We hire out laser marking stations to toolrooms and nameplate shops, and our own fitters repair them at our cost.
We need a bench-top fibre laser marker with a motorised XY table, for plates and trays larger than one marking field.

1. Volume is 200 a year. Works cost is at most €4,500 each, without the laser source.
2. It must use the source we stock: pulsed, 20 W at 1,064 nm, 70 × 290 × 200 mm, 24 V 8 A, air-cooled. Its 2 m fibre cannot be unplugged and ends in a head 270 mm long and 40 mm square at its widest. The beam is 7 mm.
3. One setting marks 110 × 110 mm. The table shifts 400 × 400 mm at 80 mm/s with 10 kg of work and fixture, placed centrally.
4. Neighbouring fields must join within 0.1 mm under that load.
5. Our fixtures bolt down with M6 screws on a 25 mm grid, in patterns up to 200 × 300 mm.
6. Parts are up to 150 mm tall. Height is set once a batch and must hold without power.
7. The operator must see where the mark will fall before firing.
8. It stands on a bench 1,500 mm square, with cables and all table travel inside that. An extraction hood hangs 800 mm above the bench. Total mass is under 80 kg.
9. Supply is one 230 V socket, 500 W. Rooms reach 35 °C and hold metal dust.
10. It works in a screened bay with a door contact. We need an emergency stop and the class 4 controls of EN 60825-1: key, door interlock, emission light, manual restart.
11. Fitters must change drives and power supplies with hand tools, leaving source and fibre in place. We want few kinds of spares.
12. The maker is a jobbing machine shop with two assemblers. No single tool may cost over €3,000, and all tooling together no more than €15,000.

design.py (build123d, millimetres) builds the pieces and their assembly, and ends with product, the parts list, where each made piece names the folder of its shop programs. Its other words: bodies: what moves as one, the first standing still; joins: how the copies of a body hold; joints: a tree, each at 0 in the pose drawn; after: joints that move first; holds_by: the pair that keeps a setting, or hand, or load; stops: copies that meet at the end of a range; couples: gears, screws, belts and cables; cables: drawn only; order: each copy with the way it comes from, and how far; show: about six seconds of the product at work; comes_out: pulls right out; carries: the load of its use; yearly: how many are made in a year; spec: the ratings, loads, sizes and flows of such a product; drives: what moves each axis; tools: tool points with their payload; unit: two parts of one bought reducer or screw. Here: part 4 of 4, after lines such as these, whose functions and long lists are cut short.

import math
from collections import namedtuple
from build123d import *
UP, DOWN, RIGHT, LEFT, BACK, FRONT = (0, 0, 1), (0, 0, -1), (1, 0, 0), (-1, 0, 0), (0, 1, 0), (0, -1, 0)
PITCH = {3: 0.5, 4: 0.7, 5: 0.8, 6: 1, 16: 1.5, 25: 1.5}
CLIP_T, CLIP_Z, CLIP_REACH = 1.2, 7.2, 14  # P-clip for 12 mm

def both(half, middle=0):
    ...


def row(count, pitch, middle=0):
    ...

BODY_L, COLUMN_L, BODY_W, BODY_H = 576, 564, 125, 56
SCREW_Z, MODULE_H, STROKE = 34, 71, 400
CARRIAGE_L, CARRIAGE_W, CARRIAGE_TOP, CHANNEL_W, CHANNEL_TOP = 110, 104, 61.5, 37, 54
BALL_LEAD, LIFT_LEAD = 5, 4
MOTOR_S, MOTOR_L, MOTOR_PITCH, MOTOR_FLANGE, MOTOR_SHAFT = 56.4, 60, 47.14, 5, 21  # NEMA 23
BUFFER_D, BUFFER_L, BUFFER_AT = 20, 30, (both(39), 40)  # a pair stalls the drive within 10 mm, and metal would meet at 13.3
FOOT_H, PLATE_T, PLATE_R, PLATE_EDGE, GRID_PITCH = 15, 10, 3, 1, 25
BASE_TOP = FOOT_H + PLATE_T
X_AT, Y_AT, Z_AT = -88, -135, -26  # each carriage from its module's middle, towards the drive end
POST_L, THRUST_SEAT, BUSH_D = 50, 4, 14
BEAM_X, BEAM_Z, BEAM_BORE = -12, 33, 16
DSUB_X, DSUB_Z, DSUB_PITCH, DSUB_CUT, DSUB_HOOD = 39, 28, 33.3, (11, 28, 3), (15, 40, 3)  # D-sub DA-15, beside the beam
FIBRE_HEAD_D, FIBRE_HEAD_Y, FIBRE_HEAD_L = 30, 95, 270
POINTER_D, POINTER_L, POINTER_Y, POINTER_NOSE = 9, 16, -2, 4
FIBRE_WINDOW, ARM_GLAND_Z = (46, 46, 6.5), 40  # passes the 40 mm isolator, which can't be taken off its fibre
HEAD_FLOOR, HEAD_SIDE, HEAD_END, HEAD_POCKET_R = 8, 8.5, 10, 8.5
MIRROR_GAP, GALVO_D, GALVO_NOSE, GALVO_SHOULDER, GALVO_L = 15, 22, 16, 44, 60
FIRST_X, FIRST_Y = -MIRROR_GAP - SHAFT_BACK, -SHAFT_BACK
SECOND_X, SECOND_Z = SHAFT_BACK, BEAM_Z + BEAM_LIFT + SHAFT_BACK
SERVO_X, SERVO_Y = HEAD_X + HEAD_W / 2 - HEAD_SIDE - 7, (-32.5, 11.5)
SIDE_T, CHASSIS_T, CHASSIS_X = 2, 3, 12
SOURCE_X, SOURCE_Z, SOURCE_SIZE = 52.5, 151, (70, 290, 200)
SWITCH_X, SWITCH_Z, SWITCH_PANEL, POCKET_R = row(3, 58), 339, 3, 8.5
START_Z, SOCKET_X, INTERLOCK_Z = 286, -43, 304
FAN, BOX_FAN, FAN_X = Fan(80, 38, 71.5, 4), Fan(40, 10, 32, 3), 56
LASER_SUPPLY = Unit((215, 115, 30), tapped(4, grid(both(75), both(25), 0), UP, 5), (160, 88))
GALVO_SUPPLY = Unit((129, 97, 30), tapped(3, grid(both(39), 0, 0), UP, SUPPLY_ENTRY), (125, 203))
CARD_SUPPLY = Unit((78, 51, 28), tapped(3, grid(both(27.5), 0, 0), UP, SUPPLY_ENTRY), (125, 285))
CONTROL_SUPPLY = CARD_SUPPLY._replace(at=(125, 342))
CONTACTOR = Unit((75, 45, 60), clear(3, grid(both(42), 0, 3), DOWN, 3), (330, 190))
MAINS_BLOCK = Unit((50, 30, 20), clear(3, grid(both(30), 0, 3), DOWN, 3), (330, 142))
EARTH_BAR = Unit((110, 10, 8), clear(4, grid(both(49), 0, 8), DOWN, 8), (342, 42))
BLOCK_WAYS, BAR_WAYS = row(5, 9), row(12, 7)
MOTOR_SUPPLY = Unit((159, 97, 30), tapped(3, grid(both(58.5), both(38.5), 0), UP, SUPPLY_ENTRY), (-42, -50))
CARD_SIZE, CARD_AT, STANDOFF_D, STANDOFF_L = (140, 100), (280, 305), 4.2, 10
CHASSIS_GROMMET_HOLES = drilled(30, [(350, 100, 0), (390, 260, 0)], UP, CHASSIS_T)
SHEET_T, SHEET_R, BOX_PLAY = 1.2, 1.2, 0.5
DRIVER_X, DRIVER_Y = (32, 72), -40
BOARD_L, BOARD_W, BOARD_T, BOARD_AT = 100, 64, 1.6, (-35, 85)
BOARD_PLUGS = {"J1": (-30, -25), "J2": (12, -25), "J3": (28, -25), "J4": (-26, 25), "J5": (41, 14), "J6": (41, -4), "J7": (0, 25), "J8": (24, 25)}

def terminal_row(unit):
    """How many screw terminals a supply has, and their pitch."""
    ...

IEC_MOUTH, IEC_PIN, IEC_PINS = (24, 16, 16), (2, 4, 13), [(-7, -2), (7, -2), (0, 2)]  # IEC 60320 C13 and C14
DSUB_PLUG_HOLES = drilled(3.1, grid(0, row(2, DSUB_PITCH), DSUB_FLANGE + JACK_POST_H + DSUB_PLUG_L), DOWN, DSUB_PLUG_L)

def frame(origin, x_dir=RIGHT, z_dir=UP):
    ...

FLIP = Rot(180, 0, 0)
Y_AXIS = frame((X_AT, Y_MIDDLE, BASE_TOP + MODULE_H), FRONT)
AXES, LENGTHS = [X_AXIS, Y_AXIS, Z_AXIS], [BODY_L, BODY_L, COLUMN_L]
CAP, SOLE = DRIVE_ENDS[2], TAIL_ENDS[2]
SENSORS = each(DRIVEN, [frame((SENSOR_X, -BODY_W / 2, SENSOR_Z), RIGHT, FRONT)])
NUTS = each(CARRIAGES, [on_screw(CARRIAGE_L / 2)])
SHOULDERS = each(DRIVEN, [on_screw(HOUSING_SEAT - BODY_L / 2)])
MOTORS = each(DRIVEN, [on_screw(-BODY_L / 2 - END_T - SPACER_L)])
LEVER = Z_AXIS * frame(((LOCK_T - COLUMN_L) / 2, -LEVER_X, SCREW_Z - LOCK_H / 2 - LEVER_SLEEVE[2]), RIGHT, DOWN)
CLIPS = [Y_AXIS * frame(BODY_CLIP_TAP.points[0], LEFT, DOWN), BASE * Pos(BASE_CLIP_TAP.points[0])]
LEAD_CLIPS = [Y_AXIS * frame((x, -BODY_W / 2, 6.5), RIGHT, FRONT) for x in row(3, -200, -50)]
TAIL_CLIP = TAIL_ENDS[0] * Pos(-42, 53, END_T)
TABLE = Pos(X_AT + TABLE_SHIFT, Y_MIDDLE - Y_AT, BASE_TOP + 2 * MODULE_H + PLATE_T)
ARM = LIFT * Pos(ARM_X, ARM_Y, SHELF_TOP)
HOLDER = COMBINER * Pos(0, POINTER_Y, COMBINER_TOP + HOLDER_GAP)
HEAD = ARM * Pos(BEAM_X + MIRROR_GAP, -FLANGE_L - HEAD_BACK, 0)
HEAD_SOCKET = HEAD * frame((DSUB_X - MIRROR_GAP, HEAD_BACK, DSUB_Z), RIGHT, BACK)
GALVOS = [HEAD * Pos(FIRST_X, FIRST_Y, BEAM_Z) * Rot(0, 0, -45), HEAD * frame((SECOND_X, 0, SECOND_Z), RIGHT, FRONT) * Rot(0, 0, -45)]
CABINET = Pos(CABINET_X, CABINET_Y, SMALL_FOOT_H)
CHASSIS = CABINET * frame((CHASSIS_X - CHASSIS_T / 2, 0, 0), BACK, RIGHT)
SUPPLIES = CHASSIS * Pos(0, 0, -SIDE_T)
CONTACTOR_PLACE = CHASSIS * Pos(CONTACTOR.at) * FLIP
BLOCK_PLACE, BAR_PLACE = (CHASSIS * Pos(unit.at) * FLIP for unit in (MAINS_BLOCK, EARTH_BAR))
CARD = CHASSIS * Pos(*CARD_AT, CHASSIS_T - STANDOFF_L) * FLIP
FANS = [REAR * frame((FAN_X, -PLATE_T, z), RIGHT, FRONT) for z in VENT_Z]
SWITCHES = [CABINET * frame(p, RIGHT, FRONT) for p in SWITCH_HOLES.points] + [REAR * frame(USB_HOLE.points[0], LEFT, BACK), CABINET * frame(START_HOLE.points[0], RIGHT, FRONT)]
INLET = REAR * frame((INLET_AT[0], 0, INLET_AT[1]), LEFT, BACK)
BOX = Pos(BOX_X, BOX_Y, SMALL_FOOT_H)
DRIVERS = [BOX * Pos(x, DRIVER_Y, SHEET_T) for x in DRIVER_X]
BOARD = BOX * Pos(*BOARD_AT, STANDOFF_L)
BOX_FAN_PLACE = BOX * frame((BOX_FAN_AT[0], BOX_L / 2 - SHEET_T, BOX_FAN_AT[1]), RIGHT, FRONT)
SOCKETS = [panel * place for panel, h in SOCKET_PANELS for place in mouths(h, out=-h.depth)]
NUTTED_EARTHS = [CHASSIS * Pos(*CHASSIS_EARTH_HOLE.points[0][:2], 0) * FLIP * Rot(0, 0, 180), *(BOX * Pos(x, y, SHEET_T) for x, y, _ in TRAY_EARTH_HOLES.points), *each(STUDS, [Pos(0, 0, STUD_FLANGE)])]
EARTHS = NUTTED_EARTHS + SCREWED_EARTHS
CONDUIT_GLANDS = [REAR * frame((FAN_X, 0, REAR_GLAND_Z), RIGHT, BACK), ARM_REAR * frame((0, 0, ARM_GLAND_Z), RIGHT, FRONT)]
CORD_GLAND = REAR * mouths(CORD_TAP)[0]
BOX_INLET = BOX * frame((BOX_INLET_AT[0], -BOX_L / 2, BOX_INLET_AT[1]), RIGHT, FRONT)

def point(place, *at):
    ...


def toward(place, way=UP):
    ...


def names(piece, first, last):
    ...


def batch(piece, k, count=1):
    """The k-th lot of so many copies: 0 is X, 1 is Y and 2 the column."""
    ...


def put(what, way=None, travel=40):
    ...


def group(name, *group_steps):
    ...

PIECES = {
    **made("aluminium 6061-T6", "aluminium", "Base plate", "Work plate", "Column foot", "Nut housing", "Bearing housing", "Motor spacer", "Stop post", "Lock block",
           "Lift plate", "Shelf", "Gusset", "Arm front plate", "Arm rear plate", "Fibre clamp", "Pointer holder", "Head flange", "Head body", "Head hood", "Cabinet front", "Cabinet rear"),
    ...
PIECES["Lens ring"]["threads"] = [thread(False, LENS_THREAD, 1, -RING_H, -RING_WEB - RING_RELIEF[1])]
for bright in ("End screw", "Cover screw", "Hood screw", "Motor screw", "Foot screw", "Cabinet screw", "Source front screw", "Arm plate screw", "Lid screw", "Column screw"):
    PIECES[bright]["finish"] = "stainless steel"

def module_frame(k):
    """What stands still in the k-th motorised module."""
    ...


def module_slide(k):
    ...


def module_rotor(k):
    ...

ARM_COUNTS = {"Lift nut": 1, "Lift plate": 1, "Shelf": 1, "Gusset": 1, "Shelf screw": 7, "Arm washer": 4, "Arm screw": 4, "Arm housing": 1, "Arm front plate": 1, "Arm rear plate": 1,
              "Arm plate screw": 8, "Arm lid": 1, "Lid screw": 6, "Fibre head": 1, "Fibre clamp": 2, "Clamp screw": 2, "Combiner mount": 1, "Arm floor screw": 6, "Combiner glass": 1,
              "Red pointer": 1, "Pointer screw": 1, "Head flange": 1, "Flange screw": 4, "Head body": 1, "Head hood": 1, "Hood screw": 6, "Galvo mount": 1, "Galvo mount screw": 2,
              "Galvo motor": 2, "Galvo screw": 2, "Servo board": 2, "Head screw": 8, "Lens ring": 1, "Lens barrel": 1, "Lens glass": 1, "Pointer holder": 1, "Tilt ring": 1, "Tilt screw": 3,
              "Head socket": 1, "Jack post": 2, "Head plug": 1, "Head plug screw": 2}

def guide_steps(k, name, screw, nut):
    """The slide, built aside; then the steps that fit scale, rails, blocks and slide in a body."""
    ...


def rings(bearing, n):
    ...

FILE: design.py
def axis_steps(k, name):
    n, tail, drive, side = k + 1, toward(AXES[k], RIGHT), toward(AXES[k], LEFT), toward(AXES[k], FRONT)
    slide, guides = guide_steps(k, name, f"Ball screw-{n}", f"Ball nut-{n}")
    return [
        slide,
        group(f"{name} drive end", put(f"Bearing housing-{n}"), put(rings("Fixed", 2 * n - 1), drive), put(rings("Fixed", 2 * n), drive), put(f"Motor end plate-{n}", drive),
              put(batch("Bearing housing screw", k, 4), drive), put(batch("Buffer", k, 2), tail)),
        group(f"{name} tail end", put(f"Tail end plate-{n}"), put(batch("Buffer", k + 3, 2), drive)),
        put(f"Axis body-{n}", UP), put(batch("Mounting screw", k, 4), UP, 70), *guides, put(f"@{name} drive end", drive, 80), put(batch("End screw", k, 4), drive),
        put(rings("Tail", n), tail), put(f"@{name} tail end", tail), put(batch("End screw", k + 3, 4), tail), put(batch("Block screw", k, 16), UP, 60),
        put(f"Bearing sleeve-{n}", drive, 60), put(f"Lock nut-{n}", drive), put(f"Lock nut screw-{n}", UP), put(f"Coupling-{n}", drive), put(f"Motor spacer-{n}", drive, 60),
        put([f"Stepper motor-{n}", f"Stepper shaft-{n}"], drive), put(batch("Motor screw", k, 4), drive, 130), put(batch("Coupling screw", k, 2), UP),
        put(f"Home sensor-{n}", side), put(batch("Sensor screw", k, 2), side), put(f"Axis cover-{n}", UP), put(batch("Cover screw", k, 4), UP)]


def earth_steps(n, way):
    fastener = f"Earth nut-{n}" if n <= len(NUTTED_EARTHS) else f"Bonding screw-{n - len(NUTTED_EARTHS)}"
    return [put(copy, way) for copy in (f"Earth tag-{n}", f"Earth washer-{n}", fastener)]


def gland_steps(k):
    halves = zip(batch("Conduit gland", k, 2), (RIGHT, LEFT))
    return [*(put(half, toward(CONDUIT_GLANDS[k], way), 20) for half, way in halves), put(batch("Gland screw", k, 4), BACK)]


def under_rim(parts, way, wall):
    """Parts that go down into the driver box, under the rim of its front (-1) or rear (1) wall, and then home."""
    return {"put": parts, "path": [[15 * v for v in way], [0, -35 * wall, 0], [0, 0, 120]]}


def fibre_way():
    """From the clamps back to the source: out of the arm's window, across (where it is turned end for end), and in at the cabinet's."""
    across = CONDUIT_GLANDS[0].position - CONDUIT_GLANDS[1].position
    return [[0, 120, 0], [-BEAM_X, 0, ARM_GLAND_Z - BEAM_Z], [0, 420, 0], [round(across.X, 2), 0, round(across.Z, 2)], [0, -400, 0], [0, 0, 150]]


COLUMN_SLIDE, COLUMN_GUIDES = guide_steps(2, "Z", "Lift screw-1", "Lift nut-1")
ORDER = [
    put("Base plate-1"), put(names("Base rib", 1, 2), DOWN), put(names("Rib screw", 1, 16), DOWN), put(names("Rib pad", 1, 6), DOWN),
    put(names("Foot", 1, 4), DOWN), put(names("Foot screw", 1, 4), UP), put(names("Dowel", 7, 10), UP),
    *axis_steps(0, "X"), *axis_steps(1, "Y"),
    put("Cable clip-1", DOWN, 30), put("Clip screw-1", DOWN, 30), put("Cable clip-2", UP), put("Clip screw-2", UP), put(names("Lead clip", 1, 3), LEFT), put("Tail clip-1", RIGHT),
    put("Work plate-1", UP), put(names("Work plate screw", 1, 4), DOWN, 30), put(names("Grid screw", 1, 2), UP),

    COLUMN_SLIDE,
    group("cap", put("Column cap-1"), put(batch("Buffer", 2, 2), DOWN)),
    group("sole", put("Column sole-1"), put("Bush-1", UP), put(["Thrust bearing seat ring-1", "Thrust bearing shaft ring-1"], UP),
          put(names("Stop post", 1, 2), UP), put(names("Post screw", 1, 2), DOWN), put(batch("Buffer", 5, 2), UP)),

    group("column", put("Column body-1"), *COLUMN_GUIDES, put("Lock block-1", UP, 80), put(rings("Top", 1), UP, 80), put("@cap", UP, 80), put(batch("End screw", 2, 4), UP),
          put("@sole", DOWN, 100), put("Column foot-1", DOWN), put(names("Sole screw", 1, 4), DOWN), put(batch("Block screw", 2, 16), RIGHT, 60),
          put("Lever sleeve-1", LEFT), put("Clamp lever-1", LEFT, 70), put(names("Lock block screw", 1, 2), DOWN), put("Column cover-1", RIGHT), put(batch("Cover screw", 2, 4), RIGHT),
          put("Handwheel-1", UP), put("Handwheel screw-1", RIGHT, 60)),
    put("@column", UP, 200), put(names("Column screw", 1, 4), UP),
    group("shelf", put("Lift plate-1"), put("Gusset-1", RIGHT), put("Shelf-1", RIGHT, 100), put(names("Shelf screw", 1, 5), LEFT), put(names("Shelf screw", 6, 7), UP)),
    put("@shelf", RIGHT), put(batch("Mounting screw", 2, 4), RIGHT, 130),

    *[group(f"galvo {n}", put([f"Galvo motor-{n}", f"Galvo rotor-{n}"]), put(f"Scan mirror-{n}", way)) for n, way in ((1, DOWN), (2, BACK))],
    group("scanner", put("Galvo mount-1"), put(names("Small dowel", 15, 16), DOWN), put("@galvo 1", UP, 70), put("@galvo 2", FRONT, 70), put("Galvo screw-1", LEFT), put("Galvo screw-2", UP, 60)),
    group("head", put("Head body-1"), put("Head socket-1", BACK), put(names("Jack post", 1, 2), BACK), put("@scanner", UP, 80), put(names("Galvo mount screw", 1, 2), DOWN),
          put(names("Servo board", 1, 2), UP, 90), put(names("Head screw", 1, 4), DOWN), put("Lens ring-1", DOWN), put(names("Head screw", 5, 8), DOWN), put(["Lens barrel-1", "Lens glass-1"], DOWN)),
    group("flange", put("Head flange-1"), put("Small dowel-13", BACK), put("Small dowel-14", FRONT)),
    group("pointer", put("Pointer holder-1"), put("Red pointer-1", UP), put("Pointer screw-1", BACK), put("Tilt ring-1", DOWN)),
    group("combiner", put("Combiner mount-1"), put("Combiner glass-1", FRONT), put("@pointer", UP), put(names("Tilt screw", 1, 3), UP)),
    group("arm", put("Arm housing-1"), put(names("Dowel", 11, 12), DOWN), put("Arm front plate-1", FRONT), put(names("Arm plate screw", 1, 4), FRONT), put("@flange", FRONT), put("@head", FRONT),
          put("@combiner", UP, 110), put(names("Arm floor screw", 1, 2), DOWN), put(names("Flange screw", 1, 4), BACK, 60), put("Head plug-1", BACK), put(names("Head plug screw", 1, 2), BACK, 50),
          put(names("Fibre clamp", 1, 2), UP, 110), put(names("Arm floor screw", 3, 6), DOWN), put("Arm rear plate-1", BACK), put(names("Arm plate screw", 5, 8), BACK)),
    {"put": ["@arm"], "path": [[0, 0, 10], [150, 0, 0]]}, put(names("Arm washer", 1, 4), DOWN), put(names("Arm screw", 1, 4), DOWN),

    group("supplies", put("Supply plate-1"), put(["Laser supply-1", "Galvo supply-1"], LEFT), put(names("Supply screw", 1, 4) + names("Short unit screw", 1, 2), RIGHT)),
    group("chassis", put("Chassis-1"), put(names("Standoff", 1, 4) + names("Unit clinch nut", 1, 8), RIGHT), put(names("Grommet", 1, 2), LEFT), put("@supplies", LEFT),
          put(["Card supply-1", "Control supply-1", "Contactor-1", "Mains block-1"], LEFT), put(names("Chassis screw", 1, 8), LEFT), put(names("Chassis unit screw", 1, 4), RIGHT),
          put("Marking card-1", LEFT), put(names("Board screw", 1, 4), LEFT), put(["Earth screw-1", *names("Earth bar screw", 1, 2)], RIGHT), *earth_steps(1, LEFT),
          put("Earth bar-1", LEFT), put(names("Earth washer", 12, 13), LEFT), put(names("Earth nut", 8, 9), LEFT)),
    group("front", put("Cabinet front-1"), put(["Key switch-1", "Emergency stop-1", "Start button-1"], FRONT, 60), put(["Laser button-1", "Laser button face-1"], FRONT, 60),
          put([*names("Switch nut", 1, 3), "Switch nut-5"], BACK, 60), *earth_steps(8, BACK)),
    group("rear", put("Cabinet rear-1"), put(names("Fan", 1, 2), FRONT), put(names("Fan screw", 1, 8), FRONT, 60), put("Mains inlet-1", BACK, 60), put(names("Inlet screw", 1, 2), BACK),
          put("USB socket-1", BACK), put("Switch nut-4", FRONT), put(["Pedal socket-1", "Link socket-1", "Interlock socket-1"], FRONT), put([*names("Socket nut", 1, 2), "Socket nut-8"], BACK),
          put("Cord gland-1", BACK), *earth_steps(9, FRONT)),
    group("cabinet", put("Cabinet floor-1"), *earth_steps(10, UP), put("@chassis", UP), put("@front", FRONT, 60), put(names("Cabinet screw", 1, 3), FRONT),
          put("@rear", BACK, 60), put(names("Cabinet screw", 7, 9), BACK), put(names("Small foot", 1, 4), DOWN), put(names("Small foot screw", 1, 4), DOWN)),
    put("@cabinet", LEFT, 100),

    # The cabinet still lacks roof and sides. The source goes in with its fibre head lying on it, which is then led through both windows into the clamps.
    put("Laser source-1", RIGHT, 100), put(names("Source screw", 1, 4), LEFT), put(names("Source front screw", 1, 4), FRONT),
    {"put": ["Fibre head-1"], "path": fibre_way()}, put(names("Clamp screw", 1, 2), UP, 80), *gland_steps(0), *gland_steps(1),

    # All leads are landed through the open sides. The earth leads of side, roof and service panel are long enough to lay each beside the cabinet.
    group("side", put("Cabinet side-1"), put("Side stud-2", LEFT), *earth_steps(6, LEFT)),
    group("roof", put("Cabinet roof-1"), put(names("Handle ferrule", 1, 4), UP), put(names("Handle", 1, 2), UP), put(names("Earth washer", 14, 17), DOWN), put(names("Handle screw", 1, 4), DOWN),
          *earth_steps(11, DOWN)),
    group("panel", put("Service panel-1"), put("Side stud-1", RIGHT), *earth_steps(5, RIGHT)),
    put("@side", UP, 400), put("@roof", UP), put(names("Cabinet screw", 4, 6), FRONT), put(names("Cabinet screw", 10, 12), BACK),
    put("@panel", LEFT), put(names("Panel screw", 1, 6), LEFT), put(["Link plug-1", "Interlock plug-1"], BACK),

    # Mirrors and red pointer are set before hood and lid go on.
    put("Head hood-1", UP, 60), *[put(batch("Hood screw", k, 2), way) for k, way in enumerate((FRONT, LEFT, RIGHT))], put("Arm lid-1", UP), put(names("Lid screw", 1, 6), UP),

    group("box cover", put("Box cover-1"), put("Cover stud-1", DOWN), *earth_steps(7, DOWN)),
    group("box", put("Box tray-1"), *(under_rim(batch("Cover clinch nut", k, 4)[n::2], way, 2 * n - 1) for k, way in enumerate((RIGHT, LEFT)) for n in (0, 1)),
          *(under_rim(batch("Foot clinch nut", n, 2), UP, 2 * n - 1) for n in (0, 1)),
          put(names("Standoff", 5, 8) + names("Unit clinch nut", 9, 12), DOWN), put(names("Earth screw", 2, 4), DOWN), *(step for n in (2, 3, 4) for step in earth_steps(n, UP)), put("Box inlet-1", FRONT),
          put(names("Box fan screw", 1, 4), BACK), under_rim(["Box fan-1"], FRONT, 1), under_rim(names("Box fan nut", 1, 4), FRONT, 1),
          put(["Motor supply-1", *names("Stepper driver", 1, 2)], UP, 120), put(names("Unit washer", 1, 4), DOWN), put(names("Short unit screw", 3, 6), DOWN),
          put(names("Unit screw", 1, 4), UP, 120), put("Interface board-1", UP, 120), put(names("Board screw", 5, 8), UP),
          under_rim(["Link socket-2", *names("Home socket", 1, 2), *names("Socket", 1, 2)], FRONT, 1), put(names("Socket nut", 3, 7), BACK), put(names("Small foot", 5, 8), DOWN), put(names("Small foot screw", 5, 8), DOWN),
          put("@box cover", UP, 120), put(names("Box screw", 1, 4), LEFT), put(names("Box screw", 5, 8), RIGHT), put(["Link plug-2", *names("Home plug", 1, 2), *names("Plug", 1, 2)], BACK), put("Box plug-1", FRONT)),
    put("@box", UP, 420),
]

JOINS = [
    *[[f"Scale-{n}", body, "glue"] for n, body in ((1, "Axis body-1"), (2, "Axis body-2"), (3, "Column body-1"))],
    *[[dowel, host, "press"] for k, host in enumerate([*names("Carriage", 1, 3), "Base plate-1", "Base plate-1", "Arm housing-1"]) for dowel in batch("Dowel", k, 2)],
    *[[dowel, host, "press"] for k, host in enumerate(["Axis body-1", "Axis body-2", "Column body-1"]) for dowel in batch("Small dowel", k, 4)],
    *[[dowel, host, "press"] for k, host in ((6, "Head flange-1"), (7, "Galvo mount-1")) for dowel in batch("Small dowel", k, 2)],
    *[[pad, f"Base rib-{k + 1}", "glue"] for k in (0, 1) for pad in batch("Rib pad", k, 3)],
    *[[f"Tail bearing inner ring-{n}", f"Ball screw-{n}", "press"] for n in (1, 2)],
    ["Top bearing inner ring-1", "Lift screw-1", "press"], ["Thrust bearing shaft ring-1", "Lift screw-1", "press"], ["Bush-1", "Column sole-1", "press"],
    ["Combiner glass-1", "Combiner mount-1", "glue"], *[[clamp, "Fibre head-1", "clamp"] for clamp in names("Fibre clamp", 1, 2)],
    *[[f"Scan mirror-{n}", f"Galvo rotor-{n}", "glue"] for n in (1, 2)], *[["Galvo mount-1", motor, "clamp"] for motor in names("Galvo motor", 1, 2)],
    ["Box inlet-1", "Box tray-1", "snap"],
    ["Box plug-1", "Box inlet-1", "press"],  # its sprung contacts grip the pins, and a hand pulls it off
    *[[insert, "Chassis-1", "press"] for insert in names("Standoff", 1, 4) + names("Unit clinch nut", 1, 8)],
    *[[insert, "Box tray-1", "press"] for insert in names("Standoff", 5, 8) + names("Cover clinch nut", 1, 8) + names("Foot clinch nut", 1, 4) + names("Unit clinch nut", 9, 12)],
    ["Side stud-1", "Service panel-1", "weld"], ["Side stud-2", "Cabinet side-1", "weld"], ["Cover stud-1", "Box cover-1", "weld"],
    *[[clip, "Axis body-2", "glue"] for clip in names("Lead clip", 1, 3)], ["Tail clip-1", "Tail end plate-1", "glue"],
]

LIFT_UP = COLUMN_L / 2 + Z_AT - CARRIAGE_L / 2 - BUFFER_L
LIFT_DOWN = COLUMN_L / 2 - Z_AT - CARRIAGE_L / 2 - BUFFER_L - POST_L
MIRROR_SWING = 10  # at the shaft: the beam swings 0.35 rad each way, which fills the 110 mm field

End = namedtuple("End", "body at out")


def end(body, place, at=(0, 0, 0), out=UP):
    """A terminal, or a point on a cable's way with its heading."""
    return End(body, point(place, *at), toward(place, out))


def via(body, place, *points):
    return [End(body, point(place, *p), None) for p in points]


def cable(d, colour, *run):
    """A cable from terminal to terminal; points without a heading take the one halfway between the way in and the way out."""
    headings = [p.out or list((Vector(run[k + 1].at) - Vector(p.at)).normalized() + (Vector(p.at) - Vector(run[k - 1].at)).normalized()) for k, p in enumerate(run)]
    headings[-1] = [-v for v in headings[-1]]
    return {"d": d, "finish": f"{colour} plastic", "through": [[p.body, p.at, [round(v, 3) for v in Vector(h).normalized()]] for p, h in zip(run, headings)]}


def terminal(unit, k):
    place = BOX * frame((*unit.at, SHEET_T), BACK) if unit is MOTOR_SUPPLY else (CHASSIS if unit in (CARD_SUPPLY, CONTROL_SUPPLY) else SUPPLIES) * Pos(unit.at) * FLIP
    return end("frame", place, (unit.size[0] / 2 - 7.5, row(*terminal_row(unit))[k], 17))


def pole(side, k):
    """The contactor's clamps: 0 the coil, 1 the holding contact, 2 neutral, 3 live."""
    return end("frame", CONTACTOR_PLACE, (side * (CONTACTOR.size[0] / 2 - 7), row(4, 10)[k], CONTACTOR.size[2] - 15))


def switched(core, k):
    """A clamp of the mains block: core 0 is live, 1 neutral."""
    return end("frame", BLOCK_PLACE, (BLOCK_WAYS[k], both(MAINS_BLOCK.size[1] / 4)[core], MAINS_BLOCK.size[2]))


def earth_way(k):
    return end("frame", BAR_PLACE, (BAR_WAYS[k], -EARTH_BAR.size[1] / 2, EARTH_BAR.size[2] / 2), FRONT)


def contact(k, x, y=0):
    """A tag on the back of a switch."""
    return end("frame", SWITCHES[k], (x, y, {KEY: -38, STOP: -42, LASER: -38, START: -34}[k]), DOWN)


def notch(z, way=RIGHT):
    return end("frame", CABINET, (CHASSIS_X, 62, SWITCH_Z + z), way)


def card(side, y):
    return end("frame", CARD, (side * (CARD_SIZE[0] / 2 - 7), y, 14))


def inside(*points):
    return via("frame", CABINET, *points)


def grommet(k, y=0, z=0):
    at = CHASSIS_GROMMET_HOLES.points[k]
    return end("frame", CABINET, (CHASSIS_X, at[0] + y, at[1] + z), RIGHT)


def conduit(x=0, z=0):
    """The conduit's way from the cabinet's gland to the arm's, so far beside its middle."""
    side = Pos(x, 0, z)
    return [end("frame", side * CONDUIT_GLANDS[0], (0, 0, -PLATE_T)), end("frame", side * CONDUIT_GLANDS[0], (0, 0, 32)),
            *via("frame", side, (-622, 772, 225), (-592, 772, 145), (-555, 775, 45), (-450, 790, 12), (-280, 830, 12), (-140, 750, 25)),
            *via("arm", side, (-6, 700, 187), (36, 702, 335)), end("arm", side * CONDUIT_GLANDS[1], (0, 0, 32), DOWN)]


def into_arm(x, z):
    return [*conduit(x, z), end("arm", Pos(x, 0, z) * CONDUIT_GLANDS[1], (0, 0, -PLATE_T), DOWN)]


def to_head_plug(x, z):
    return [*into_arm(x, z), *via("arm", ARM, (26, 330, DSUB_Z + z), (26, 100, DSUB_Z + z)), end("arm", HEAD_SOCKET, (0, -z, DSUB_PLUG_HOLES.points[0][2]))]


def servo(k, side, z):
    """A socket on a servo board's front (-1) or rear (1) edge."""
    return end("arm", HEAD * Pos(SERVO_X, SERVO_Y[k], HEAD_FLOOR), (-1, 15 * side, z), (0, side, 0))


def plug(k):
    return end("frame", SOCKETS[k], (0, 0, 40))


def cups(k, x=0):
    return end("frame", SOCKETS[k], (x, 0, -10), DOWN)


def header(name):
    return end("frame", BOARD, (*BOARD_PLUGS[name], BOARD_T))


def screw_terminal(name, pin_x):
    return end("frame", BOARD * Pos(*BOARD_PLUGS[name], BOARD_T), (pin_x, -4.6, 4), FRONT)


def driver(k, y):
    return end("frame", DRIVERS[k], (-4, y, 75))


def source(x, z):
    return end("frame", CABINET, (SOURCE_X + x, PLATE_T + SOURCE_SIZE[1], SOURCE_Z + z), BACK)


def y_loop(aside=0):
    """The loop that follows the X slide, from the clip under the Y module to the one on the base plate, so far beside its middle."""
    z = BASE_TOP + CLIP_Z - CLIP_T + 0.5
    return [*[end("x slide", CLIPS[0], (x, CLIP_REACH - aside, CLIP_Z), LEFT) for x in (8, -8)], *via("x slide", WORLD, (X_AT, 195 - aside, 62)),
            *via("frame", WORLD, (46, 200 - aside, z + 2), (200, 170 - aside, z), (325 + aside, 185 - aside, z), (362 + aside, 275, z + 2), (335 + aside, 375 + aside, z), (200, 412 + aside, z), (-100, 415 + aside, z + 1)),
            end("frame", CLIPS[1], (8, CLIP_REACH + aside, CLIP_Z), LEFT)]


def past_clip(aside, x=-35, way=LEFT):
    return end("frame", CLIPS[1], (x, CLIP_REACH + aside, CLIP_Z), way)


WORLD = Location()
POLES = [(0, "red", -2.54), (1, "black", 2.54)]
KEY, STOP, LASER, START = 0, 1, 2, 4
MAINS = [(0, "brown"), (1, "blue")]
TAGS = dict(zip(("chassis", "box inlet", "box supply", "tray", "panel", "side", "cover", "front", "rear", "floor", "roof"), (end("frame", place, (13, 0, 4)) for place in EARTHS)))
CORD_END = end("frame", CORD_GLAND, (0, 0, -20), DOWN)
EARTH_RUNS = [
    [*inside((-38, 280, 45), (-60, 120, 26)), TAGS["front"]],
    [*inside((-40, 290, 76)), terminal(LASER_SUPPLY, 2)],
    [*inside((-52, 300, 78), (-50, 205, 195)), terminal(GALVO_SUPPLY, 2)],
    [*inside((-58, 305, 78), (-55, 175, 255)), terminal(CARD_SUPPLY, 2)],
    [*inside((-64, 310, 78), (-62, 178, 310)), terminal(CONTROL_SUPPLY, 2)],
    [*inside((-72, 320, 78), (-82, 90, 200), (-85, 80, 320)), TAGS["roof"]],
    [*inside((-40, 340, 62), (-82, 315, 48)), TAGS["floor"]],
    [*inside((-14, 353, 72)), grommet(0, 0, -8), *inside((50, 345, 110), (40, 325, 230), (60, 330, 340)), TAGS["side"]],
    [*inside((-45, 366, 75), (-85, 385, 150), (-82, 335, 150), (-72, 345, 75)), TAGS["panel"]],
    [*inside((-12, 375, 85)), CORD_END],
    [*inside((-12, 378, 60), (-20, 400, 50)), TAGS["rear"]],
]
CABLES = [
    # mains
    cable(2.5, "brown", end("frame", INLET, (-7, -14, -40), DOWN), *inside((-75, 375, 120)), pole(1, 3)),
    cable(2.5, "blue", end("frame", INLET, (7, -14, -40), DOWN), *inside((-82, 375, 125)), pole(1, 2)),
    *[cable(2.5, colour, pole(1, 3 - k), *inside((-80 - 5 * k, 300, 250), (-55 - 5 * k, 185, 335)), terminal(CONTROL_SUPPLY, k)) for k, colour in MAINS],
    *[cable(2.5, colour, pole(-1, 3 - k), *inside((-54 - 8 * k, 305, 162)), switched(k, 0)) for k, colour in MAINS],
    cable(2.5, "brown", switched(0, 1), *inside((-68, 280, 190), (-48, 75, 305)), notch(-14), *inside((48, 66, 330)), contact(LASER, -4, -4)),
    cable(2.5, "brown", contact(LASER, 4, -4), *inside((52, 70, 334)), notch(-8, LEFT), *inside((-54, 75, 310), (-58, 235, 160)), terminal(LASER_SUPPLY, 0)),
    cable(2.5, "blue", switched(1, 1), *inside((-42, 290, 126)), terminal(LASER_SUPPLY, 1)),
    *[cable(2.5, colour, switched(k, n), *inside((-72 - 5 * k, 310, 160), (-62 - 5 * k, *way)), terminal(unit, k))
      for n, unit, way in ((2, GALVO_SUPPLY, (225, 215)), (3, CARD_SUPPLY, (205, 260))) for k, colour in MAINS],
    *[cable(2.5, colour, switched(k, 4), *inside((-32, 368, 140 - 10 * k)), CORD_END) for k, colour in MAINS],
    # the stop circuit, on 24 V
    cable(2, "black", terminal(CONTROL_SUPPLY, 3), *inside((-45, 185, 305), (-72, 330, 232)), pole(1, 0)),
    cable(2, "red", terminal(CONTROL_SUPPLY, 4), *inside((-48, 130, 332), (-62, 75, 339)), contact(KEY, -4)),
    cable(2, "red", contact(KEY, 4), *inside((-30, 65, 341)), contact(STOP, -4, 4)),
    cable(2, "red", contact(STOP, -4, -4), *inside((-35, 75, 325), (-76, 200, 315), (-76, 380, INTERLOCK_Z)), cups(7, -3)),
    cable(2, "red", cups(7, 3), *inside((-70, 390, 270), (-62, 368, 215)), pole(1, 1)),
    *[cable(2, "red", pole(side, 1), *inside((-84, 300 + 20 * side, 222 + 4 * side), (-70, 90, START_Z + 4 * side)), contact(START, 0, 4 * side)) for side in (-1, 1)],
    cable(2, "red", pole(-1, 1), *inside((-52, 292, 200)), pole(-1, 0)),
    # earth: one wire to each terminal
    cable(2.5, "green", end("frame", INLET, (0, -20, -40), DOWN), *inside((-40, 380, 60)), TAGS["chassis"]),
    *[cable(2.5, "green", earth_way(k), *run) for k, run in enumerate(EARTH_RUNS)],
    cable(2.5, "green", TAGS["tray"], *via("frame", BOX, (80, -125, 60), (40, -125, 50)), TAGS["cover"]),
    # the driver box's cord
    cable(8, "black", end("frame", CORD_GLAND, (0, 0, -20)), end("frame", CORD_GLAND, (0, 0, 28)),
          *via("frame", WORLD, (-670, 735, 50), (-580, 730, 5), (-400, 690, 5), (-360, 560, 5), (-360, 290, 5), (-368, 218, 14), (-412, 200, 24)),
          end("frame", BOX_INLET, (34, 0, 14), RIGHT)),
    *[cable(2.5, colour, end("frame", BOX_INLET, (*IEC_PINS[1 - k], -16), DOWN), *via("frame", BOX, (-8 - 10 * k, -10, 52)), terminal(MOTOR_SUPPLY, k)) for k, colour in MAINS],
    cable(2.5, "green", end("frame", BOX_INLET, (*IEC_PINS[2], -16), DOWN), *via("frame", BOX, (0, -112, 58)), TAGS["box inlet"]),
    cable(2.5, "green", terminal(MOTOR_SUPPLY, 2), *via("frame", BOX, (-28, 0, 42), (0, -100, 42), (40, -112, 36)), TAGS["box supply"]),
    # source, fans and card
    *[cable(3, colour, terminal(LASER_SUPPLY, 8 - 3 * k), *inside((-40, 305, 80 + 15 * k)), grommet(0, -5, 5 * k - 5), source(-10 + 10 * k, -85)) for k, colour in enumerate(("red", "black"))],
    *[cable(3, "black", terminal(LASER_SUPPLY, 7 - k), *inside((-48, 305, 82 + 6 * k)), grommet(0, 4, 6 * k - 3), end("frame", fan, (-30, 30 - 60 * k, FAN.thick))) for k, fan in enumerate(FANS)],
    *[cable(2, colour, terminal(CARD_SUPPLY, 4 - n), *inside((-40, 187, 273 + x)), card(-1, 28 - x)) for n, colour, x in POLES],
    *[cable(2, colour, terminal(LASER_SUPPLY, 9 - 5 * k), *inside((-44, 235, 70 + 40 * k), (-42 + 4 * k, 62, 300)), notch(6 + 5 * k), *inside((50, 66, 346 + 3 * k)), contact(LASER, 8 * k - 4, 4))
      for k, colour in enumerate(("red", "black"))],
    cable(5, "grey", card(1, 30), *inside((-42, 365, 262)), grommet(1, -4, -5), source(-15, 85)),
    cable(4, "black", card(1, -30), end("frame", SWITCHES[3], (0, 0, -20), DOWN)),
    cable(3, "black", card(1, -18), *inside((-42, 375, 330)), cups(0)),
    cable(5, "grey", card(1, -6), *inside((-40, 372, 318)), cups(1)),
    cable(3, "black", contact(STOP, 4), *inside((-28, 76, 358), (-32, 170, 368), (-22, 370, 362)), cups(1, 4)),
    # fibre and scanner
    cable(22, "black", *conduit(), end("arm", CONDUIT_GLANDS[1], (0, 0, -PLATE_T))),  # a hollow corrugated conduit round fibre, scanner cables and pointer leads
    cable(6, "yellow", source(0, 85), *into_arm(-4.5, 0), end("arm", ARM, (BEAM_X, FIBRE_HEAD_Y + FIBRE_HEAD_L, BEAM_Z), BACK)),
    cable(6, "grey", card(1, 15), *inside((-45, 368, 278)), grommet(1, -2, 5), *to_head_plug(1.5, 3.5)),
    cable(5, "black", terminal(GALVO_SUPPLY, 6), *inside((-75, 250, 215), (-45, 375, 255)), grommet(1, 5, 0), *to_head_plug(1.5, -3.5)),
    *[cable(4, colour, end("arm", HEAD_SOCKET, (0, y, -8), DOWN), servo(1, 1, z)) for colour, y, z in (("grey", -7, 29), ("black", 2, 23))],
    cable(4, "black", servo(1, -1, 50), servo(0, 1, 50)),
    cable(3, "black", end("arm", HEAD, (SERVO_X, SERVO_Y[1], HEAD_FLOOR + 56)), *via("arm", HEAD, (22, 6, 83)), end("arm", HEAD, (FIRST_X + 15, FIRST_Y, BEAM_Z + 52), RIGHT)),
    cable(3, "black", end("arm", HEAD, (SERVO_X, SERVO_Y[0] - 10, HEAD_FLOOR + 56)), *via("arm", HEAD, (14, -52, 84)), end("arm", HEAD, (SECOND_X, -52, SECOND_Z + 15))),
    *[cable(1.2, colour, card(1, 5 + 3 * dz), *inside((-42, 370, 288 + 2 * dz)), grommet(1, 6, 7 + dz), *into_arm(6.5, dz), *via("arm", Pos(0, 0, dz) * ARM, (26, 330, 62), (15, 130, 74), (-8, 66, 90)),
            end("arm", HOLDER, (3 * dz, 0, POINTER_L - POINTER_NOSE))) for colour, dz in zip(("red", "black"), both(0.7))],
    # in the driver box
    *[cable(2.5, colour, terminal(MOTOR_SUPPLY, 6 - n), *via("frame", BOX, (x - 63, 35, 32)), screw_terminal("J1", x)) for n, colour, x in POLES],
    *[cable(2.5, colour, screw_terminal(name, x), *via("frame", BOX, (BOARD_AT[0] + BOARD_PLUGS[name][0] + 5 + x, 38, 50), (DRIVER_X[k] - 12 + x, -8, 96)), driver(k, 14 - 5 * n))
      for k, name in enumerate(("J2", "J3")) for n, colour, x in POLES],
    *[cable(3, "grey", header(name), *via("frame", BOX, (12 + 8 * k, 60, 75), (DRIVER_X[k] - 16, -45, 96)), driver(k, -26)) for k, name in enumerate(("J5", "J6"))],
    *[cable(5, "black", driver(k, 38), *via("frame", BOX, (DRIVER_X[k] - 4, 20, 96)), cups(5 + k)) for k in (0, 1)],
    *[cable(d, "grey", header(name), cups(2 + k)) for k, (name, d) in enumerate((("J4", 5), ("J7", 3), ("J8", 3)))],
    *[cable(1.2, colour, terminal(MOTOR_SUPPLY, 7 - 3 * n), *via("frame", BOX, (x - 78, 50, 48), (x - 78, 115, 48)), end("frame", BOX_FAN_PLACE, (-19, 8 + x / 2, BOX_FAN.thick))) for n, colour, x in POLES],
    # to the table
    cable(7, "black", plug(1), *via("frame", WORLD, (-690, 760, 280), (-640, 750, 60), (-560, 680, 40)), plug(2)),
    cable(6, "black", end("frame", MOTORS[0], (0, -MOTOR_S / 2 - 4, 14 - MOTOR_L), FRONT), *via("frame", WORLD, (-392, 28, 4), (-330, 130, 4), (-340, 540, 4), (-365, 612, 45)), plug(6)),
    cable(3, "black", end("frame", SENSORS[0], (3.5, -7, 12), RIGHT),
          *via("frame", WORLD, (255, -74, 31), (296, -69, 40), (305, -60, 60)), end("frame", TAIL_CLIP, (0, 0, 4.5), RIGHT),
          *via("frame", WORLD, (305, 40, 50), (280, 95, 29), (215, 104, 27.5), (-150, 108, 27.5), (-215, 115, 28), (-310, 220, 3), (-325, 560, 3), (-420, 655, 30)), plug(4)),
    cable(2 * (CLIP_Z - CLIP_T), "black", *y_loop(), past_clip(0, -8, RIGHT)),  # spiral wrap binds the next two tight, takes the chafing, and is gripped by both clips
    cable(7, "black", end("x slide", MOTORS[1], (0, -MOTOR_S / 2 - 4, 14 - MOTOR_L), FRONT), *via("x slide", WORLD, (X_AT - 14, 325, 70)), *y_loop(-1.5), past_clip(-1.5),
          *via("frame", WORLD, (-295, 540, 8), (-380, 630, 35)), plug(5)),
    cable(3, "black", end("x slide", SENSORS[1], (-3.5, -6, 10), LEFT), *[end("x slide", clip, (0, 0, 4.5), LEFT) for clip in LEAD_CLIPS],
          *via("x slide", Y_AXIS, (-295, -68, 2), (-315, -54, -8)), *y_loop(3.5), past_clip(3.5),
          *via("frame", WORLD, (-285, 560, 3), (-440, 675, 25)), plug(3)),
]

product = {
    "name": "Fibre laser marker with XY table",
    "yearly": 200,
    "pieces": PIECES,
    "bodies": {
        "frame": ["Base plate-1"],
        "x slide": [*module_slide(0), "Ball nut-1", *module_frame(1), "Cable clip-1", "Clip screw-1", *names("Lead clip", 1, 3)],
        "table": [*module_slide(1), "Ball nut-2", "Work plate-1", *names("Work plate screw", 1, 4), *names("Grid screw", 1, 2)],
        "x rotor": module_rotor(0),
        "y rotor": module_rotor(1),
        "arm": [*module_slide(2), *batch("Mounting screw", 2, 4), *names("Conduit gland", 3, 4), *names("Gland screw", 5, 8), *names("Dowel", 11, 12), *names("Small dowel", 13, 16),
                *(c for piece, n in ARM_COUNTS.items() for c in names(piece, 1, n))],
        "lift screw": ["Lift screw-1", "Top bearing inner ring-1", "Thrust bearing shaft ring-1", "Handwheel-1", "Handwheel screw-1"],
        "lever": ["Clamp lever-1"],
        "first mirror": ["Galvo rotor-1", "Scan mirror-1"],
        "second mirror": ["Galvo rotor-2", "Scan mirror-2"],
    },
    "joins": JOINS,
    "joints": [
        {"name": "x", "type": "slide", "on": "frame", "moves": "x slide", "at": point(NUTS[0]), "axis": RIGHT, "range": both(STROKE / 2, -X_AT)},
        {"name": "y", "type": "slide", "on": "x slide", "moves": "table", "at": point(NUTS[1]), "axis": BACK, "range": both(STROKE / 2, Y_AT)},
        {"name": "x screw", "type": "hinge", "on": "frame", "moves": "x rotor", "at": point(SHOULDERS[0]), "axis": RIGHT},
        {"name": "y screw", "type": "hinge", "on": "x slide", "moves": "y rotor", "at": point(SHOULDERS[1]), "axis": BACK},
        {"name": "lock", "type": "screw", "on": "frame", "moves": "lever", "at": point(LEVER), "axis": LEFT, "pitch": PITCH[6], "range": [0, 15 * 360], "comes_out": True},
        {"name": "handwheel", "type": "hinge", "on": "frame", "moves": "lift screw", "at": point(CAP, 0, SCREW_Z, 0), "axis": UP,
         "range": [-LIFT_UP * 360 / LIFT_LEAD, LIFT_DOWN * 360 / LIFT_LEAD], "after": {"lock": 90}, "holds_by": ["Lock block-1", "Lift screw-1"]},
        {"name": "z", "type": "slide", "on": "frame", "moves": "arm", "at": point(NUTS[2]), "axis": UP, "range": [-LIFT_DOWN, LIFT_UP], "holds_by": ["Lift nut-1", "Lift screw-1"]},
        {"name": "mirror 1", "type": "hinge", "on": "arm", "moves": "first mirror", "at": point(GALVOS[0], 0, 0, GALVO_NOSE), "axis": UP, "range": both(MIRROR_SWING)},
        {"name": "mirror 2", "type": "hinge", "on": "arm", "moves": "second mirror", "at": point(GALVOS[1], 0, 0, GALVO_NOSE), "axis": BACK, "range": both(MIRROR_SWING)},
    ],
    "stops": [{"joint": "z", "at": LIFT_UP, "between": ["Carriage-3", "Buffer-5"]}, {"joint": "z", "at": -LIFT_DOWN, "between": ["Carriage-3", "Buffer-11"]}],
    "couples": [
        {"follows": "x screw", "drive": "x", "ratio": -360 / BALL_LEAD, "between": ["Ball screw-1", "Ball nut-1"], "unit": True},
        {"follows": "y screw", "drive": "y", "ratio": -360 / BALL_LEAD, "between": ["Ball screw-2", "Ball nut-2"], "unit": True},
        {"follows": "z", "drive": "handwheel", "ratio": -LIFT_LEAD / 360, "between": ["Lift nut-1", "Lift screw-1"]},
    ],
    # On 24 V the motor gives 0.4 N m at 960 rpm and 0.85 N m when slow; on a 5 mm lead at 90 % that is 450 N and 950 N.
    "drives": [
        *[{"joint": axis, "by": [f"Stepper motor-{n}", f"Stepper shaft-{n}"], "rated": 450, "peak": 950, "speed": 80, "brake": False} for n, axis in ((1, "x"), (2, "y"))],
        *[{"joint": f"mirror {n}", "by": [f"Galvo motor-{n}", f"Galvo rotor-{n}"], "rated": 0.006, "peak": 0.035, "speed": 2700, "brake": False} for n in (1, 2)],
    ],
    "tools": [{"on": "Work plate-1", "at": point(TABLE), "payload_kg": 10}],
    "carries": [{"on": ["Work plate-1"], "newtons": 100}],
    # 230 V, 6 A: inlet with fuse and switch, to the control supply and the contactor; from the contactor by the mains block to every other supply.
    # 24 V, 1.1 A (control supply): key switch, emergency stop, interlock socket (a guard's switch takes the place of its plug), start button and coil in series.
    # The contactor's auxiliary contact bridges the start button, so after a stop, an opened guard or a power cut all stays off until start is pressed.
    # 24 V, 14.6 A (laser supply, whose live the laser button switches): source 8 A and two fans 1 A, through the lower grommet, and the button's emission lamp.
    # +15 and -15 V, 3 A, 10 A peak (galvo supply): through the conduit and two contacts a rail of the head's plug to two servo boards; each drives one galvo (0.9 A, 5 A peak) and reads its detector.
    # 5 V, 5 A (card supply): marking card, with USB, pedal, source control, red pointer, and XY2-100 on eight contacts of the head's plug.
    # 24 V, 6.5 A (motor supply, on the switched three-core cord): box fan, interface board J1, fuse, and relay K1, which the stop's second contact opens;
    # J2 and J3 to the drivers (4.2 A), each to its motor (2.8 A) by a 5 A GX16 plug. J4 is the link to the card, J5 and J6 step and direction, J7 and J8 the home sensors.
    # GX16 pins: the link's ten and each home sensor's three follow J4, J7 and J8 pin for pin; a motor has phase A on 1 and 2, phase B on 3 and 4; the pedal uses 1 and 2 of its five.
    # Earth: the inlet has the chassis stud to itself. The bar is bolted to the bare chassis, with a way for each supply, front, rear, roof, floor, side, panel and the box's cord.
    # In the box, inlet, supply and cover each have a stud on the tray. Tags, and the toothed washers of the handles' screws, lie on masked, bare metal.
    "cables": CABLES,
    # The screws of rails, blocks, nuts, motors, couplings and handwheel go in with medium threadlocker.
    # The block screws are tightened last, with the carriage run to the tail, so that the screw in its dowelled bearings sets the carriage sideways.
    # The lock block is held up to the cap and centred by drawing the lever tight on the screw's neck; only then are its own screws tightened.
    "order": ORDER,
    "show": [
        {"move": {"lock": 90}, "seconds": 0.3},
        {"move": {"handwheel": -1260, "x": 100, "y": -40}, "seconds": 1.3},
        {"move": {"handwheel": 0, "x": 220, "y": 20}, "seconds": 1.5},
        {"move": {"lock": 0, "mirror 1": 10, "mirror 2": -10}, "seconds": 0.3},
        {"move": {"mirror 1": -10, "mirror 2": 10}, "seconds": 0.3},
        {"move": {"y": -190}, "seconds": 2.7},
        {"move": {"mirror 1": 10, "mirror 2": -10}, "seconds": 0.3},
        {"move": {"x": 110, "y": -85}, "seconds": 1.4},
        {"move": {"mirror 1": -10, "mirror 2": 10}, "seconds": 0.3},
        {"move": {"x": 0, "y": 0, "mirror 1": 0, "mirror 2": 0}, "seconds": 1.4},
    ],
    # Air: the rear fans hold the source's bay about 80 Pa under the room. That draws 43 m3/h through the rosettes and the source's fins (170 W, 12 K),
    # and 22 m3/h through the service panel's slots, up past the supplies and through the chassis (50 W, 7 K). The box's fan draws 6 m3/h over drivers and supply (28 W, 9 K).
    "spec": {"grams": 60000, "volts": 230, "watts": 500},
}
